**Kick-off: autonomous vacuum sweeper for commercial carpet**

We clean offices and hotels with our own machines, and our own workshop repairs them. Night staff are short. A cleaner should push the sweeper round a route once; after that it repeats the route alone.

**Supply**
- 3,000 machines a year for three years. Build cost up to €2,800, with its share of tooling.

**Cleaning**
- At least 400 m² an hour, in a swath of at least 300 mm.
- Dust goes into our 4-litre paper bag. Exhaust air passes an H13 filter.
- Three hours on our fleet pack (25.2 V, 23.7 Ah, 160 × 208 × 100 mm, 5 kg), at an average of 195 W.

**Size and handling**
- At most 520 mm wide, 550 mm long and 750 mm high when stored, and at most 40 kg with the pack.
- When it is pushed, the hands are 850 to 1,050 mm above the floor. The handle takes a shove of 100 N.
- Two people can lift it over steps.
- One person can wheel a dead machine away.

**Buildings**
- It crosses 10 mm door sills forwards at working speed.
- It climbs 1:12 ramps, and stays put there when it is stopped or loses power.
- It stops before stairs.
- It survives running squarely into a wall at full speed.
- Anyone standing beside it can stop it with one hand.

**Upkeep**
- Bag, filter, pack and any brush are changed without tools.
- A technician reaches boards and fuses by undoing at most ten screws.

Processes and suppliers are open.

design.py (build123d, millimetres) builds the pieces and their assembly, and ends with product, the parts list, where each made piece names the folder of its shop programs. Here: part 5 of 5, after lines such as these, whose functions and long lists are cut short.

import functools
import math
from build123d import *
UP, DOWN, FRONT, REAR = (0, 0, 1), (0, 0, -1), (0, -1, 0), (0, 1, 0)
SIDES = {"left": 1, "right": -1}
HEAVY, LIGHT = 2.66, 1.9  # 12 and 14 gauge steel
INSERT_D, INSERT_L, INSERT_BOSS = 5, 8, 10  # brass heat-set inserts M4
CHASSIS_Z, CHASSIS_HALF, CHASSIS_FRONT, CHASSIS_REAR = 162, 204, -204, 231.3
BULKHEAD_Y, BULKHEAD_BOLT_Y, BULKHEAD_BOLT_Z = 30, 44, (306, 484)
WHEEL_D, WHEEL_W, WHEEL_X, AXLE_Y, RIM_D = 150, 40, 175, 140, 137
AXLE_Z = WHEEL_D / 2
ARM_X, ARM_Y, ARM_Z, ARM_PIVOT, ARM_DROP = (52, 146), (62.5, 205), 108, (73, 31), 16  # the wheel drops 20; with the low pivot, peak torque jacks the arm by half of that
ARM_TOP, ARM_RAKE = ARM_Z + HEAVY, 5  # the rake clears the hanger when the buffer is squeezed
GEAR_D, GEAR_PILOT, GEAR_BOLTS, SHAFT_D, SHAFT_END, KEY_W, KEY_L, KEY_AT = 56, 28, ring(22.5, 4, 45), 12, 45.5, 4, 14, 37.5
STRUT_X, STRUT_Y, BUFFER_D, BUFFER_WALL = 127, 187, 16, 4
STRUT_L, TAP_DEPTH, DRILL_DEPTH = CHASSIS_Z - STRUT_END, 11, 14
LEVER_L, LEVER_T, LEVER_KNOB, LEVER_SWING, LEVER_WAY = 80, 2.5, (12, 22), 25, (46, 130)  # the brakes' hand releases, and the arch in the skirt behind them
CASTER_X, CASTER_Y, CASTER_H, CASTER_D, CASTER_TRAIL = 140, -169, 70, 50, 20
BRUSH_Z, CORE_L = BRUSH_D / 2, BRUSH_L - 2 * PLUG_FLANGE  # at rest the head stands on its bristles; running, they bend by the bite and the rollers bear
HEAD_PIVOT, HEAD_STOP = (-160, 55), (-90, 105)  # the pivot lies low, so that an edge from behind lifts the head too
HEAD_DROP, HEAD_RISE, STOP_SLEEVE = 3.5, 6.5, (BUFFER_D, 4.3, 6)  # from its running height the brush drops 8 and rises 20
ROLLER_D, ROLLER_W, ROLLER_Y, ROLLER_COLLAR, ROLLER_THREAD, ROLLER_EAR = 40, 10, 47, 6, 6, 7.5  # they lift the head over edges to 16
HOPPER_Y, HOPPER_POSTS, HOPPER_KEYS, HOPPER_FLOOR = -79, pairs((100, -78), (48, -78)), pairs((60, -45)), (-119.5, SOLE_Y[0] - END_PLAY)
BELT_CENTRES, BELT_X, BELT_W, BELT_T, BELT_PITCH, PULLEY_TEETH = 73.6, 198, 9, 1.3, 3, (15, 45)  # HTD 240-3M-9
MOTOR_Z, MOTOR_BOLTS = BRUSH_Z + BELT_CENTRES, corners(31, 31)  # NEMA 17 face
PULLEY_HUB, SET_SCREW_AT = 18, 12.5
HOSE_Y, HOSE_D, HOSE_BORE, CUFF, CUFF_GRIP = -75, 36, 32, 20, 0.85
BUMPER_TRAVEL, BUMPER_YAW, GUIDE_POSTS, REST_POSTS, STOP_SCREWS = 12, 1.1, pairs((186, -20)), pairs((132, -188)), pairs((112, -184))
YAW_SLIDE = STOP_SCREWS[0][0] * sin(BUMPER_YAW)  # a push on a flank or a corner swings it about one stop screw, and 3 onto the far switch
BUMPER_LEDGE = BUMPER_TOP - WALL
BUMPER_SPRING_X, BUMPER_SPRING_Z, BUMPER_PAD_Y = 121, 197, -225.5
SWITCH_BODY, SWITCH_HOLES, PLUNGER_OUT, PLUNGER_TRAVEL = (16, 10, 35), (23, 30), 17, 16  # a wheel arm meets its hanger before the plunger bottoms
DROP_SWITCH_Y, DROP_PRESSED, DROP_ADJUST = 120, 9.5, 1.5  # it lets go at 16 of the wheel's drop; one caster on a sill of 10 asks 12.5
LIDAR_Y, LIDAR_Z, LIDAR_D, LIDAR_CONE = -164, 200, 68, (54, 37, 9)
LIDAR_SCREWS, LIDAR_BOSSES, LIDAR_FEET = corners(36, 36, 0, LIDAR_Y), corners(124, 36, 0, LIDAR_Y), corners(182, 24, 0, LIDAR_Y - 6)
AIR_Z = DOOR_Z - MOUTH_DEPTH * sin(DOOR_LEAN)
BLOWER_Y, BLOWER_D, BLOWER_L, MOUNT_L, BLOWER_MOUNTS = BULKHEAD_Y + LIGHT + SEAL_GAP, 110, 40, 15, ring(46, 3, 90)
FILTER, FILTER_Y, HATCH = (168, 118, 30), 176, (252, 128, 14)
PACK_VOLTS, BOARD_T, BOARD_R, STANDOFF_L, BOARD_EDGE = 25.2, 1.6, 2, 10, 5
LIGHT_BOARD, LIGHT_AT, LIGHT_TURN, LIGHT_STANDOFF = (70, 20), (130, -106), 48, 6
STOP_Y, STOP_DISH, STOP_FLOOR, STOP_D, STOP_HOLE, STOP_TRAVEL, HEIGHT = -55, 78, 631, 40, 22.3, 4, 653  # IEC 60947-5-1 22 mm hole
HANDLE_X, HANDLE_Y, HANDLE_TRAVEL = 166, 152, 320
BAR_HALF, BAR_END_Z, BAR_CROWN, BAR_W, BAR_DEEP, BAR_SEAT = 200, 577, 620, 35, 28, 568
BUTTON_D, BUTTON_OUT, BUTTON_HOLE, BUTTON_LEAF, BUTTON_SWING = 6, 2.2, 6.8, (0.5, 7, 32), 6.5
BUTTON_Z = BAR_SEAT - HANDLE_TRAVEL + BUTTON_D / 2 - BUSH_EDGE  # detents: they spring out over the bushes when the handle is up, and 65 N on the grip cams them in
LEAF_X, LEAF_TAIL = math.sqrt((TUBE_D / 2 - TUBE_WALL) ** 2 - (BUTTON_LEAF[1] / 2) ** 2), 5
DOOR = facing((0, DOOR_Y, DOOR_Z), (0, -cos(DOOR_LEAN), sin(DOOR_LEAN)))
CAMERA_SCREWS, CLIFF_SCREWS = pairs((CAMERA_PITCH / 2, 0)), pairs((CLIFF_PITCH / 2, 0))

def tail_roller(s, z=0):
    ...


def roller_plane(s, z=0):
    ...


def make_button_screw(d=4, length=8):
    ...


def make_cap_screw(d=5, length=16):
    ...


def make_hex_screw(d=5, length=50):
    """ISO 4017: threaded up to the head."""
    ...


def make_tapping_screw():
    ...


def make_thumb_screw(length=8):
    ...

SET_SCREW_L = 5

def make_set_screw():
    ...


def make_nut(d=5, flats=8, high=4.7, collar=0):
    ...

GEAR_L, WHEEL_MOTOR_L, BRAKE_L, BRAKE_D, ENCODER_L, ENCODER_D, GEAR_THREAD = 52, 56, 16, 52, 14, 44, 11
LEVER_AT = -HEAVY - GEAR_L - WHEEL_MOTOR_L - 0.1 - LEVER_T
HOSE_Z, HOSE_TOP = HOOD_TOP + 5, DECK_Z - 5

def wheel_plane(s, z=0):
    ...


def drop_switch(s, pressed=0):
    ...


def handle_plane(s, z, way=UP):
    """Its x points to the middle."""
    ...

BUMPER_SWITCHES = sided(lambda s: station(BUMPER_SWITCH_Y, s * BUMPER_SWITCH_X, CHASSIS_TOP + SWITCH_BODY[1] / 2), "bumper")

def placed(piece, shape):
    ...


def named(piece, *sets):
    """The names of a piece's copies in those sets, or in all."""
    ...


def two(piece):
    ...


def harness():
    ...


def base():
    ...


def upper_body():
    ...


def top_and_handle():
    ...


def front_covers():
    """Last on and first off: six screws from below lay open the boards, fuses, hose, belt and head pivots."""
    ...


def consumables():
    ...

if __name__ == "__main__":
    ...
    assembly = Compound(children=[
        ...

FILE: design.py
        *placed("Screw M4x10", make_button_screw(4, 10)),  # Screw M4x10
        *placed("Screw M4x12", make_button_screw(4, 12)),  # Screw M4x12
        *placed("Screw M3x5", make_button_screw(3, 5)),  # Screw M3x5
        *placed("Screw M3x8", make_button_screw(3, 8)),  # Screw M3x8
        *placed("Locking screw M3x6", make_button_screw(3, 6)),  # Locking screw M3x6
        *placed("Screw M3x6", make_button_screw(3, 6)),  # Screw M3x6
        *placed("Screw M3x10", make_button_screw(3, 10)),  # Screw M3x10
        *placed("Cap screw M5x16", make_cap_screw(5, 16)),  # Cap screw M5x16
        *placed("Hex screw M5x50", make_hex_screw()),  # Hex screw M5x50
        *placed("Cap screw M4x6", make_cap_screw(4, 6)),  # Cap screw M4x6
        *placed("Cap screw M4x30", make_cap_screw(4, 30)),  # Cap screw M4x30
        *placed("Thumb screw", make_thumb_screw()),  # Thumb screw
        *placed("Long thumb screw", make_thumb_screw(25)),  # Long thumb screw
        *placed("Tapping screw", make_tapping_screw()),  # Tapping screw
        *placed("Set screw", make_set_screw()),  # Set screw
        *placed("Nut M5", make_nut()),  # Nut M5
        *placed("Lock nut M4", make_nut(4, 7, 3.2, 1.8)),  # Lock nut M4
    ])

    def made(material, finish, *names):
        return {name: {"folder": name.lower().replace(" ", "_"), "material": material, "finish": finish} for name in names}

    def unit(name, finish, grams, material=None, **more):
        return {"bought": name, "finish": finish, "grams": grams, **({"material": material} if material else {}), **more}

    def thread(d, start, end, male=False):
        return {"male": male, "d": d, "pitch": {3: 0.5, 4: 0.7, 5: 0.8, 8: 1.25, 22: 1.5}[d], "from": start, "to": end}

    def tapped(d, points, start, end):
        return [thread(d, [x, y, start], [x, y, end]) for x, y in points]

    def joined(copies, other, how):
        return [[copy, other, how] for copy in copies]

    def joint(name, kind, on, at, axis, moves=None, **more):
        return {"name": name, "type": kind, "on": on, "moves": moves or name, "at": list(at), "axis": list(axis), **more}

    CHARCOAL, BLACK, WHITE, ACROSS = "#25272b plastic", "#141517 plastic", "#eceef2 plastic", (1, 0, 0)
    GEAR_MOTOR = "brushless gear motor 24 V 50 W, planetary gearbox 30:1, Hall sensors, magnetic encoder and spring-applied brake 0.14 N m with latching hand release and interlock"
    BRUSH_MOTOR, BLOWER = "brushless motor 24 V 50 W 3000 rpm with Hall sensors, 42 mm frame", "brushless suction blower motor 24 V 100 W with built-in driver and 90 C thermal cut-out"
    CASTER, SWITCH, STOP = "swivel castor 50 mm, M8 stem, 300 N", "sprung plunger switch 30 V 1 A, trips at 1 mm, 16 mm travel", "latching emergency stop switch 22 mm, 2 NC, 24 V 3 A"
    ROLLER, SNAP, LOCKED = "nylon roller 40 x 10 with ball bearing, 300 N, on an M5 stud", "V-spring button clip for 19 tube, 6 mm conical head, 10 N", "with locking patch"
    CONNECTOR = "blind-mate battery connector 40 A with two sprung contacts, 4 mm travel"
    HANDS = [(k, hand, s) for k, (hand, s) in enumerate(SIDES.items(), 1)]
    RELEASED, BRAKED = ({f"{hand} brake lever": swing for hand in SIDES} for swing in (LEVER_SWING, 0))

    bodies = {
        "frame": [],
        "bumper": ["Bumper-1"],
        "head": [
            "Brush housing-1", "Sole plate-1", "Trailing blade-1", "Hopper-1", "Head cradle-1", "Belt guard-1", "Brush motor-1", "Belt-1", "Brush carrier-1", *named("Brush bearing outer"),
            "Brush trough-1", "Sole seal-1", "Hopper seal-1", *named("Roller stud", "left roller", "right roller"), *named("Clinch nut", "left roller", "right roller"),
            *named("Insert"), *named("Thumb screw", "sole"), *named("Screw M3x8", "carrier"), *named("Tapping screw", "cradle"), *named("Screw M3x6", "guard"), *named("Locking screw M3x6"),
            *named("Clinch nut M3", "cradle"), *named("Magnet", "hopper"), *named("Pivot bush", "left head", "right head"),
        ],
        "brush": ["Brush shaft-1", "Idler stub-1", "Brush core-1", "Brush pulley-1", *two("Brush plug"), *named("Brush bearing inner"), *named("Tuft"), *named("Set screw", "brush")],
        "brush rotor": ["Brush motor shaft-1", "Motor pulley-1", *named("Set screw", "motor")],
        "fan": ["Impeller-1"],
        "handle": [*two("Handle half"), *two("Handle tube"), *two("Handle piston"), *two("Drag ring"), *two("Piston pin"), *two("Snap spring"), *named("Magnet", "handle"), *named("Cap screw M4x30"), *named("Lock nut M4")],
        "door": ["Bag door-1", *named("Magnet", "door")],
        "stop button": ["Stop button-1"],
    }
    joints = [
        joint("bumper", "turn-slide", "frame", (0, GUIDE_POSTS[0][1], BUMPER_LEDGE), REAR, about=list(UP), range={"slide": [0, BUMPER_TRAVEL], "turn": [-BUMPER_YAW, BUMPER_YAW]}, after={"bumper.slide": YAW_SLIDE}),
        joint("head", "hinge", "frame", (0, *HEAD_PIVOT), ACROSS, range=[-HEAD_DROP, HEAD_RISE], holds_by="load"),  # it rides the floor on its rollers
        joint("brush", "hinge", "head", (0, 0, BRUSH_Z), ACROSS),
        joint("brush rotor", "hinge", "head", (BELT_X, 0, MOTOR_Z), ACROSS),
        joint("fan", "hinge", "frame", (0, BLOWER_Y, AIR_Z), REAR),
        joint("handle", "slide", "frame", (0, HANDLE_Y, BAR_SEAT), UP, range=[0, HANDLE_TRAVEL], holds_by=["Drag ring-1", "Guide tube-1"]),  # it stays at any height, and clicks in at the top
        joint("door", "slide", "frame", DOOR.origin, DOOR.z_dir, range=[0, 60], loose=True),  # three magnets hold it with 36 N against the gasket's 8
        joint("stop button", "slide", "frame", (0, STOP_Y, STOP_FLOOR), DOWN, range=[0, STOP_TRAVEL], holds_by=["Stop switch-1", "Stop button-1"]),
    ]
    stops = [
        {"joint": "bumper.slide", "at": 0, "between": ["Bumper-1", "Hex screw M5x50-1"]},
        {"joint": "bumper.slide", "at": BUMPER_TRAVEL, "between": ["Bumper-1", "Chassis-1"]},
        *({"joint": "head", "at": at, "between": ["Head cradle-1", "Stop sleeve-1"]} for at in (-HEAD_DROP, HEAD_RISE)),
        {"joint": "handle", "at": 0, "between": ["Handle piston-1", "Handle buffer-1"]},
        {"joint": "handle", "at": HANDLE_TRAVEL, "between": ["Handle piston-1", "Handle bush-1"]},
    ]
    joins = [
        *joined(named("Clinch nut", "chassis") + named("Clinch nut M4", "chassis", "chassis front", "chassis rear") + named("Standoff"), "Chassis-1", "press"),
        *joined(named("Clinch nut", "deck") + named("Clinch nut M4", "deck"), "Deck-1", "press"),
        *joined(named("Clinch nut M4", "lidar"), "Lidar bracket-1", "press"),
        *joined(named("Clinch nut M4", "chamber", "fan cup", "left bulkhead", "right bulkhead"), "Bulkhead-1", "press"),
        *joined(named("Clinch nut M4", "computer"), "Right upper post-1", "press"),
        *joined(named("Insert"), "Brush housing-1", "press"),  # set hot
        *joined(named("Clinch nut M3", "cradle") + named("Clinch nut", "left roller", "right roller"), "Head cradle-1", "press"),
        *joined(named("Clinch nut", "left tail roller", "right tail roller"), "Tail bracket-1", "press"),
        *joined(named("Clinch nut", "top plate") + named("Clinch nut M4", "top plate") + named("Short standoff"), "Top plate-1", "press"),
        *joined(["Left light strip-1", "Right light strip-1"], "Front shell-1", "glue"),
        *joined(["Camera bezel-1", "Camera window-1", "Screen-1"], "Tower-1", "glue"),
        *joined(["Door gasket-1", "Door switch-1", "Bag holder-1", *named("Strike disc")], "Bag chamber-1", "glue"),
        *joined(["Fan seal-1", "Cup seal-1"], "Bulkhead-1", "glue"),
        *joined(named("Magnet", "door"), "Bag door-1", "glue"),
        *joined(named("Magnet", "hopper"), "Hopper-1", "glue"),
        *joined(named("Magnet", "hopper"), "Head cradle-1", "magnet"),  # 48 N, against 25 of the seal and 5 of a full hopper
        *joined(named("Magnet", "handle"), "Handle piston-2", "press"),
        *joined(named("Coupling"), "Top plate-1", "glue"),  # self-adhesive
        *joined(named("Brush bearing inner", "near", "far"), "Brush shaft-1", "press"),
        *joined(named("Brush bearing outer", "near", "far"), "Brush carrier-1", "press"),
        *joined(named("Brush bearing inner", "idler"), "Idler stub-1", "press"),
        *joined(named("Tuft"), "Brush core-1", "press"),  # each is folded round a wire staple that bites into its hole
        *joined(two("Brush plug"), "Brush core-1", "glue"),
        ["Idler stub-1", "Brush plug-2", "glue"],
        ["Hose-1", "Bag spigot-1", "press"],  # its lower cuff is stretched onto the head's port in the same way
        ["Fan cup-1", "Filter box-1", "weld"],  # hot plate
        ["Filter seal-1", "Filter box-1", "glue"],  # self-adhesive
        ["Handle switch-1", "Guide tube-2", "clamp"],
        ["Trailing blade-1", "Sole plate-1", "glue"],
        ["Brush trough-1", "Sole plate-1", "weld"],  # ultrasonic
        ["Sole seal-1", "Sole plate-1", "glue"],  # self-adhesive, like the next three
        ["Hopper seal-1", "Hopper-1", "glue"],
        *joined(named("Bumper cushion", "apron"), "Chassis-1", "glue"),
        *joined(named("Bumper cushion", "beam"), "Caster beam-1", "glue"),
        ["Filter grille-1", "Bag chamber-1", "press"],
        ["Dust bag-1", "Bag holder-1", "snap"],
        ["Main switch-1", "Top cover-1", "snap"],
        ["Pager-1", "Top cover-1", "rests"],
    ]
    springs, followers = [{"copy": "Hose-1", "from": ["frame", [0, HOSE_Y, HOSE_TOP]], "to": ["head", [0, HOSE_Y, HOSE_Z]]}], []

    for k, hand, s in HANDS:
        arm, wheel, swivel, caster, plate = f"{hand} arm", f"{hand} wheel", f"{hand} swivel", f"{hand} caster", f"{hand.title()} wheel arm-1"
        bushes = named("Pivot bush", f"{hand} inner", f"{hand} outer")
        bodies |= {
            arm: [plate, f"Pivot spacer-{k}", f"Gear motor-{k}", f"Bearing carrier-{k}", *bushes, *named("Wheel bearing outer", hand), *named("Cap screw M5x16", hand)],
            wheel: [f"Gear shaft-{k}", f"Key-{k}", f"Wheel hub-{k}", f"Wheel-{k}", f"Tyre-{k}", f"Bearing spacer-{k}", f"Hub spacer-{k}", *named("Wheel bearing inner", hand), *named("Wide washer", wheel), *named("Locking screw M5x10", wheel)],
            swivel: [f"Caster fork-{k}"],
            caster: [f"Caster wheel-{k}"],
            **{name: named("Roller", name) for name in (f"{hand} roller", f"{hand} tail roller")},
            f"{hand} brake lever": [f"Brake lever-{k}"],
            f"{hand} button": [f"Snap button-{k}"],
            f"{hand} drop switch": named("Plunger", f"{hand} drop"),
            f"{hand} bumper switch": named("Plunger", f"{hand} bumper"),
        }
        joints += [
            joint(arm, "hinge", "frame", (s * sum(ARM_X) / 2, *ARM_PIVOT), ACROSS, range=[-ARM_DROP, 0]),  # the wheel drops where the floor falls away
            joint(wheel, "hinge", arm, (s * WHEEL_X, AXLE_Y, AXLE_Z), ACROSS),
            joint(swivel, "hinge", "frame", (s * CASTER_X, CASTER_Y, CASTER_H), UP),
            joint(caster, "hinge", swivel, (s * CASTER_X, CASTER_Y + CASTER_TRAIL, CASTER_D / 2), ACROSS),
            joint(f"{hand} roller", "hinge", "head", roller_plane(s, ROLLER_COLLAR + ROLLER_W / 2).origin, ACROSS),
            joint(f"{hand} tail roller", "hinge", "frame", tail_roller(s, ROLLER_COLLAR + ROLLER_W / 2).origin, ACROSS),
            joint(f"{hand} brake lever", "hinge", arm, wheel_plane(s, LEVER_AT).origin, ACROSS, range=[0, LEVER_SWING], holds_by=[f"Gear motor-{k}", f"Brake lever-{k}"]),
            joint(f"{hand} button", "hinge", "handle", handle_plane(s, BUTTON_Z).from_local_coords((LEAF_X - BUTTON_LEAF[0], 0, BUTTON_LEAF[2])), (0, -s, 0), range=[0, BUTTON_SWING], flexes=f"Snap spring-{k}"),
            joint(f"{hand} drop switch", "slide", "frame", drop_switch(s).origin, DOWN, range=[DROP_PRESSED - PLUNGER_TRAVEL, DROP_PRESSED]),
            joint(f"{hand} bumper switch", "slide", "frame", BUMPER_SWITCHES[f"{hand} bumper"][0].origin, FRONT, range=[-PLUNGER_TRAVEL, 0]),
        ]
        stops += [{"joint": arm, "at": 0, "between": [plate, f"Strut buffer-{k}"]}, {"joint": arm, "at": -ARM_DROP, "between": [plate, *named("Wide washer", f"{hand} strut")]}]
        followers += [
            {"joint": f"{hand} drop switch", "between": [*named("Plunger", f"{hand} drop"), plate], "toward": 1},
            {"joint": f"{hand} bumper switch", "between": [*named("Plunger", f"{hand} bumper"), "Bumper-1"], "toward": 1},
            {"joint": f"{hand} button", "between": [f"Snap button-{k}", f"Handle bush-{k}"], "toward": -1},
        ]
        springs += [
            {"copy": f"Wheel spring-{k}", "from": ["frame", [s * STRUT_X, STRUT_Y, CHASSIS_Z]], "to": [arm, [s * STRUT_X, STRUT_Y, ARM_TOP]]},
            {"copy": f"Bumper spring-{k}", "from": ["frame", [s * BUMPER_SPRING_X, CHASSIS_FRONT, BUMPER_SPRING_Z]], "to": ["bumper", [s * BUMPER_SPRING_X, BUMPER_PAD_Y, BUMPER_SPRING_Z]]},
        ]
        joins += [
            *joined(named("Clinch nut", f"{hand} hanger"), f"Wheel hanger-{k}", "press"),
            *joined(named("Clinch nut", f"{hand} post foot", f"{hand} post head") + named("Clinch nut M4", f"{hand} lower post"), f"{hand.title()} lower post-1", "press"),
            *joined(named("Clinch nut", f"{hand} upper post") + named("Clinch nut M4", f"{hand} upper post") + named("Clinch nut M3", hand), f"{hand.title()} upper post-1", "press"),
            *joined(bushes, plate, "press"),
            *joined(named("Pivot bush", f"{hand} head"), "Head cradle-1", "press"),
            *joined(named("Wheel bearing outer", hand), f"Bearing carrier-{k}", "press"),
            [f"Piston pin-{k}", f"Handle tube-{k}", "press"],
            [f"Snap spring-{k}", f"Handle tube-{k}", "clamp"],  # it grips the bore, and its button lies in the tube's hole
            [f"Wheel-{k}", f"Wheel hub-{k}", "overmould"],
            [f"Tyre-{k}", f"Wheel-{k}", "overmould"],
            [f"Plug pin-{k}", f"Tube plug-{k}", "press"],
            [f"Handle buffer-{k}", f"Tube plug-{k}", "glue"],  # self-adhesive
            [f"Battery pad-{k}", f"{hand.title()} lower post-1", "glue"],  # self-adhesive
            [f"Stop sleeve-{k}", named("Head stud", hand)[1], "press"],
            [f"Grip half A-{k}", f"Grip half B-{k}", "weld"],  # ultrasonic
        ]

    # From the brush into the bag, and from behind the guard filter through the blower to the HEPA filter
    flows = [
        {"of": "air", "bar": 0.05, "in": [0, HOPPER_Y, BRUSH_Z], "out": [0, HOSE_Y + 50, AIR_Z], "bore": HOSE_BORE - 2},
        {"of": "air", "bar": 0.05, "in": [0, BULKHEAD_Y + LIGHT, AIR_Z], "out": [0, FILTER_Y - 20, AIR_Z], "bore": 8},
    ]

    product = {
        "name": "Autonomous vacuum sweeper",
        "yearly": 3000,
        "pieces": {
            **made("ABS", WHITE, "Front shell", "Bag door"),
            **made("PC-ABS", CHARCOAL, "Bumper", "Tower", "Grip half A", "Grip half B", "Handle half"),
            **made("PC-ABS", "#34373d plastic", "Top cover"),
            **made("ABS", CHARCOAL, "Skirt", "Battery door", "Rear shell", "Filter cover"),
            **made("ABS", BLACK, "Slot liner", "Brush housing", "Sole plate", "Brush trough", "Belt guard", "Brush plug"),
            **made("ABS", "#8a8d92 plastic", "Camera bezel", "Hopper", "Bag chamber", "Bag spigot", "Bag holder", "Filter grille"),
            **made("ABS", "#d8542a plastic", "Brush core"),
            **made("ABS", "#55585e plastic", "Fan cup", "Filter box"),
            **made("PC-ABS V0", BLACK, "Battery tray"),
            **made("PC", "#1f7fe8 plastic", "Left light strip", "Right light strip"),
            **made("acrylic", "clear", "Camera window"),
            **made("PA6-GF30", "#55585e plastic", "Wheel"),
            **made("TPU", "black rubber", "Tyre"),
            **made("rubber EPDM", "black rubber", "Trailing blade", "Strut buffer", "Stop sleeve", "Battery pad"),
            **made("foam", "black foam", "Door gasket", "Fan seal", "Cup seal", "Filter seal", "Sole seal", "Hopper seal", "Guard filter"),  # soft polyurethane: skinned for the seals, open for the filter
            **made("foam", "black foam", "Bumper cushion"),  # closed-cell polyethylene, 100 kg/m3
            **made("acetal (POM)", BLACK, "Handle bush", "Handle piston", "Guide post", "Rest post", "Battery rail"),
            **made("galvanised steel DX51D", "zinc steel", "Chassis", "Left lower post", "Right lower post", "Bulkhead", "Top plate"),
            **made("galvanised steel S350GD", "zinc steel", "Left upper post", "Right upper post"),  # their front tabs take the pull of the grips
            **made("galvanised steel DX51D", "zinc steel", "Caster beam", "Tail bracket", "Lidar bracket", "Left wheel arm", "Right wheel arm", "Wheel hanger", "Head cradle"),
            **made("steel DC01", "black paint", "Deck", "Camera bracket"),
            **made("stainless steel 303", "stainless steel", "Pivot pin", "Strut rod", "Head stud", "Brush shaft", "Idler stub"),
            **made("free-cutting steel 11SMnPb30", "zinc steel", "Wheel hub"),
            **made("aluminium 6061-T6", "aluminium", "Bearing carrier", "Bearing spacer", "Hub spacer", "Brush carrier", "Tube plug"),
            **made("aluminium 6063-T6", "#1c1d20 paint", "Guide tube"),
            **made("aluminium 6063-T6", "aluminium", "Handle tube", "Pivot spacer"),
            **made("stainless steel 304", "stainless steel", "Wheel spring", "Bumper spring"),
            **made("FR4", "green plastic", "Power board", "Control board", "Driver board", "Light board"),
            "Gear motor": unit(GEAR_MOTOR, "blackened steel", 1480, threads=tapped(5, GEAR_BOLTS, -HEAVY, -HEAVY - GEAR_THREAD)),
            "Gear shaft": unit(GEAR_MOTOR, "steel", 70, threads=tapped(5, [(0, 0)], SHAFT_END, SHAFT_END - TAP_DEPTH)),
            "Brake lever": unit(GEAR_MOTOR, "#d8542a paint", 35),
            "Key": unit("parallel key DIN 6885 A 4x4x14", "steel", 1.7, "steel C45"),
            "Wheel bearing inner": unit("BEARING 6001-2RS", "steel", 7),
            "Wheel bearing outer": unit("BEARING 6001-2RS", "steel", 15),
            "Brush bearing inner": unit("BEARING 608-2RS", "steel", 4),
            "Brush bearing outer": unit("BEARING 608-2RS", "steel", 8),
            "Caster stem": unit(CASTER, "zinc steel", 45, threads=[thread(8, [0, 0, CASTER_H], [0, 0, CASTER_H + 14], True)]),
            "Caster fork": unit(CASTER, "zinc steel", 80),
            "Caster wheel": unit(CASTER, "dark grey plastic", 35),
            "Brush motor": unit(BRUSH_MOTOR, "blackened steel", 560, threads=tapped(3, MOTOR_BOLTS, 0, -6)),
            "Brush motor shaft": unit(BRUSH_MOTOR, "steel", 10),
            "Motor pulley": unit("timing pulley HTD 3M, 15 teeth, bore 5", "aluminium", 7, threads=[thread(3, [PULLEY_HUB / 2, 0, SET_SCREW_AT], [2.5, 0, SET_SCREW_AT])]),
            "Brush pulley": unit("timing pulley HTD 3M, 45 teeth, bore 8", "aluminium", 42, threads=[thread(3, [PULLEY_HUB / 2, 0, SET_SCREW_AT], [4, 0, SET_SCREW_AT])]),
            "Belt": unit("timing belt HTD 240-3M-9", "black rubber", 6, "rubber"),
            "Tuft": unit("tuft of nylon 6.12 filament 0.25 with a wire staple", "black plastic", 0.3, "PA6"),
            "Roller stud": unit(ROLLER, "zinc steel", 10, threads=[thread(5, [0, 0, 0], [0, 0, -ROLLER_THREAD], True)]),
            "Roller": unit(ROLLER, "black plastic", 15),
            "Hose": unit("stretch hose, PU on a spring-wire helix, 36 mm cuffs", "grey rubber", 45, "TPU", flexible=True),
            "Dust bag": unit("paper dust bag 4.0 L with slide-in card collar and top-fill sleeve", "#d9c9a3 paper", 35, "paper", flexible=True),
            "Blower": unit(BLOWER, "aluminium", 700, threads=tapped(4, BLOWER_MOUNTS, BLOWER_L, BLOWER_L - 8)),
            "Impeller": unit(BLOWER, "aluminium", 60),
            "Rubber mount": unit("anti-vibration mount 12 x 15, M4 male and female", "black rubber", 5, threads=[thread(4, [0, 0, 0], [0, 0, -6], True), *tapped(4, [(0, 0)], MOUNT_L, MOUNT_L - 6.5)]),
            "HEPA filter": unit("HEPA filter H13 168 x 118 x 30", "white plastic", 130),
            "Battery": unit("lithium-ion battery pack 25.2 V 23.7 Ah with protection board (BMS) and thermistor", "#3a3d42 plastic", 5000),
            "Battery socket": unit(CONNECTOR, "black plastic", 44),
            "Socket contact": unit(CONNECTOR, "brass", 0.5),
            "Computer": unit("fanless navigation computer with LTE modem, 24 V 25 W", "aluminium", 950),
            "Lidar": unit("2D lidar 270 degrees, 12 V 3 W", "black plastic", 230, threads=tapped(3, [(x, y - LIDAR_Y) for x, y in LIDAR_SCREWS], 0, 6)),
            "Depth camera": unit("time-of-flight 3D camera module, 70 degree field, USB 5 V 1.5 W", "black plastic", 12, threads=tapped(3, CAMERA_SCREWS, 0, 6)),
            "Code camera": unit("2D code-reading camera with lamp, USB 5 V 1 W", "black plastic", 30, threads=tapped(3, CAMERA_SCREWS, 0, 6)),
            "Coupling": unit("keyed latching in-line plug and socket, 30 V 3 A, on a self-adhesive base", "black plastic", 5),
            "Screen": unit("touch display 4.3 inch with cover glass, 5 V 1.5 W", "black plastic", 120),
            "Cliff sensor": unit("infrared laser distance sensor, 1 m, 100 readings a second, 5 V 0.1 W", "black plastic", 6),
            "Door switch": unit("self-adhesive reed switch 30 V 0.5 A", "black plastic", 3),
            "Handle switch": unit("reed switch 30 V 0.5 A on a band clip for 32 tube", "black plastic", 8),
            "Plunger switch": unit(SWITCH, "black plastic", 7, threads=[thread(3, [0, -5, -k], [0, 5, -k]) for k in SWITCH_HOLES]),
            "Plunger": unit(SWITCH, "white plastic", 0.4),
            "Stop switch": unit(STOP, "black plastic", 25, threads=[thread(22, [0, 0, 0], [0, 0, -14], True)]),
            "Stop button": unit(STOP, "#e0303c plastic", 12),
            "Stop nut": unit("panel nut M22 x 1.5", "black plastic", 2, threads=tapped(22, [(0, 0)], 0, 6)),
            "Main switch": {"bought": "SWITCH rocker"},
            "Pager": unit("wireless notification pager with its own cell", "black plastic", 45),
            "Snap spring": unit(SNAP, "zinc steel", 1, "spring steel", flexible=True),
            "Snap button": unit(SNAP, "zinc steel", 1.5, "spring steel", flexible=True),
            "Piston pin": unit("slotted spring pin ISO 8752 4x24", "blackened steel", 1.5, "spring steel"),
            "Plug pin": unit("slotted spring pin ISO 8752 4x30", "blackened steel", 1.8, "spring steel"),
            "Magnet": {"bought": "MAGNET 10x3"},
            "Drag ring": {"bought": "ORING 21x2.5"},
            "Handle buffer": {"bought": "FOOT 16x3"},
            "Strike disc": unit("self-adhesive steel strike disc 12 x 1.5", "zinc steel", 1.3, "steel DC01"),
            "Small grommet": unit("cable grommet for a 20 hole", "black rubber", 2, "rubber EPDM"),  # a tie round the bundle on each side takes the pull; ties are left undrawn
            "Large grommet": unit("cable grommet for a 28 hole", "black rubber", 3, "rubber EPDM"),
            "Inlet grommet": unit("pipe grommet 35 for a 42 hole", "black rubber", 5, "rubber EPDM"),
            "Lead grommet": unit("sealing grommet for a 5 cable in a 10 hole", "black rubber", 1, "rubber EPDM"),
            "Grip washer": unit("large washer DIN 9021 5.3 x 15 x 1.2", "zinc steel", 1.4, "steel DC01"),
            "Pivot bush": unit("flanged polymer plain bearing 8 x 10 x 5", "dark grey plastic", 0.4, "acetal (POM)"),
            "Wide washer": unit("mudguard washer 5.3 x 20 x 1.5", "zinc steel", 3.4, "steel DC01"),
            "Thumb screw": unit("slotted knurled thumb screw DIN 465 M4x8", "blackened steel", 8, threads=[thread(4, [0, 0, 0], [0, 0, -8], True)]),
            "Long thumb screw": unit("slotted knurled thumb screw DIN 465 M4x25", "blackened steel", 9.5, threads=[thread(4, [0, 0, 0], [0, 0, -25], True)]),
            "Insert": {"bought": f"INSERT M4x{INSERT_L}"},
            "E-clip": {"bought": "DIN6799 6"},
            "Clinch nut": {"bought": "CLINCH M5"},
            **{f"Clinch nut {size}": {"bought": f"CLINCH {size}"} for size in ("M4", "M3")},
            "Standoff": {"bought": f"STANDOFF M3x{STANDOFF_L}"},
            "Short standoff": {"bought": f"STANDOFF M3x{LIGHT_STANDOFF}"},
            **{f"Screw {size}": {"bought": f"ISO7380 {size}"} for size in ("M5x10", "M4x8", "M3x6")},
            **{f"Screw {size}": {"bought": f"ISO7380 {size} {LOCKED}"} for size in ("M5x16", "M4x10", "M4x12", "M3x5", "M3x8", "M3x10")},
            **{f"Locking screw {size}": {"bought": f"ISO7380 {size} {LOCKED}"} for size in ("M5x10", "M3x6")},
            "Cap screw M5x16": {"bought": f"ISO4762 M5x16 {LOCKED}"},
            "Hex screw M5x50": {"bought": f"ISO4017 M5x50 {LOCKED}"},
            **{f"Cap screw {size}": {"bought": f"ISO4762 {size}"} for size in ("M4x6", "M4x30")},
            "Tapping screw": {"bought": "TAPPING 3.5x13"},
            "Set screw": {"bought": f"ISO4026 M3x{SET_SCREW_L} {LOCKED}"},
            "Nut M5": {"bought": "ISO4032 M5"},
            "Lock nut M4": {"bought": "ISO10511 M4"},
            "Lock nut M8": {"bought": "ISO7040 M8"},
        },
        "bodies": bodies,
        "joins": joins,
        "joints": joints,
        "stops": stops,
        "springs": springs,
        "followers": followers,
        "bends": [[cushion, "Bumper-1"] for cushion in named("Bumper cushion")],
        "couples": [{"follows": "brush rotor", "drive": "brush", "between": ["Motor pulley-1", "Brush pulley-1"], "belt": "Belt-1"}],
        "rolls": {"along": list(FRONT), "wheels": [pair for k, hand, _ in HANDS for pair in ([f"{hand} wheel", f"Tyre-{k}"], [f"{hand} caster", f"Caster wheel-{k}"])]},
        # Wheels: 0.13 N m (0.23 at the driver's 4 A limit) x 30 x 0.8; the two brakes hold 110 N, and a 1:12 ramp asks 29. Brush: 0.15 N m x 3 x 0.95
        "drives": [
            *({"joint": f"{hand} wheel", "by": [f"Gear motor-{k}", f"Gear shaft-{k}"], "rated": 3.1, "peak": 5.5, "speed": 530, "brake": True} for k, hand, _ in HANDS),
            {"joint": "brush", "by": ["Brush motor-1", "Brush motor shaft-1"], "rated": 0.42, "peak": 0.65, "speed": 6000, "brake": False},
            {"joint": "fan", "by": ["Blower-1", "Impeller-1"], "rated": 0.04, "peak": 0.06, "speed": 108000, "brake": False},
        ],
        "tools": [{"on": "Bag chamber-1", "at": [0, HOSE_Y, AIR_Z], "payload_kg": 1}],  # a full 4 litre bag
        # Rails
        #   Pack, 25.2 V, 19 A peak: battery socket, 4 mm2 pair, 30 A fuse on the power board
        #   Logic, 25.2 V, 2.3 A: fuse, 3 A fuse, main switch; feeds the computer, the relay's coil, the brakes and the 5 V converter
        #   Drives, 25.2 V, 17 A peak: fuse, 30 A relay, a 7 A fuse for each motor. The relay's coil runs through the stop button's first contact and the controller's enable transistor
        #   5 V, 1 A: converter on the power board; feeds the control board, encoders, cliff sensors and lights
        # Loads
        #   Wheel motors and brush motor, 4 A peak each: a driver board each, with one cable for the phases and one for the Hall sensors. The drivers do the service braking
        #   Wheel brakes, 0.13 A each: a cable each from the power board, fed through the stop button's second contact, which the controller also reads.
        #     They are held off while it drives or is pushed, and their springs apply them on a stop, at switch-off and when the pack cuts out
        #     With both hand releases lifted it is wheeled without power, by about 25 N
        #   Blower, 5 A: its own driver; supply, speed command and tacho share one cable from the power board
        #   Wheel encoders, drop and bumper switches, cliff sensors, light boards: a cable each to the control board; handle and door switches: two leads each
        #   Lidar, both cameras, screen, control board: a cable each to the computer, which supplies all but the last
        #   Whatever the top carries plugs into a coupling on the top plate, with a loop that lets the top rise 150 on the raised handle's tubes
        "cables": harness(),
        "order": [*base(), *upper_body(), *top_and_handle(), *front_covers(), *consumables()],
        "show": [
            {"move": {"handle": HANDLE_TRAVEL, **RELEASED}, "seconds": 0.8},
            {"move": {"roll": 200}, "seconds": 0.9},
            {"move": {"handle": 0, **BRAKED}, "light": True, "seconds": 0.8},
            {"move": {"roll": 500, "brush": 1440, "fan": 2880, "head": 4}, "seconds": 1.5, "steady": True},
            {"move": {"roll": 700, "brush": 2400, "fan": 4800, "head": 0}, "seconds": 1, "steady": True},
            {"move": {"bumper.slide": BUMPER_TRAVEL}, "seconds": 0.3},
            {"move": {"roll": 550, "bumper.slide": 0, "left swivel": 180, "right swivel": -180}, "seconds": 0.8},
        ],
        "spec": {"size": [455, 474, HEIGHT], "grams": 35000, "volts": PACK_VOLTS, "watts": 195, "run_hours": 3, "flows": flows},
    }
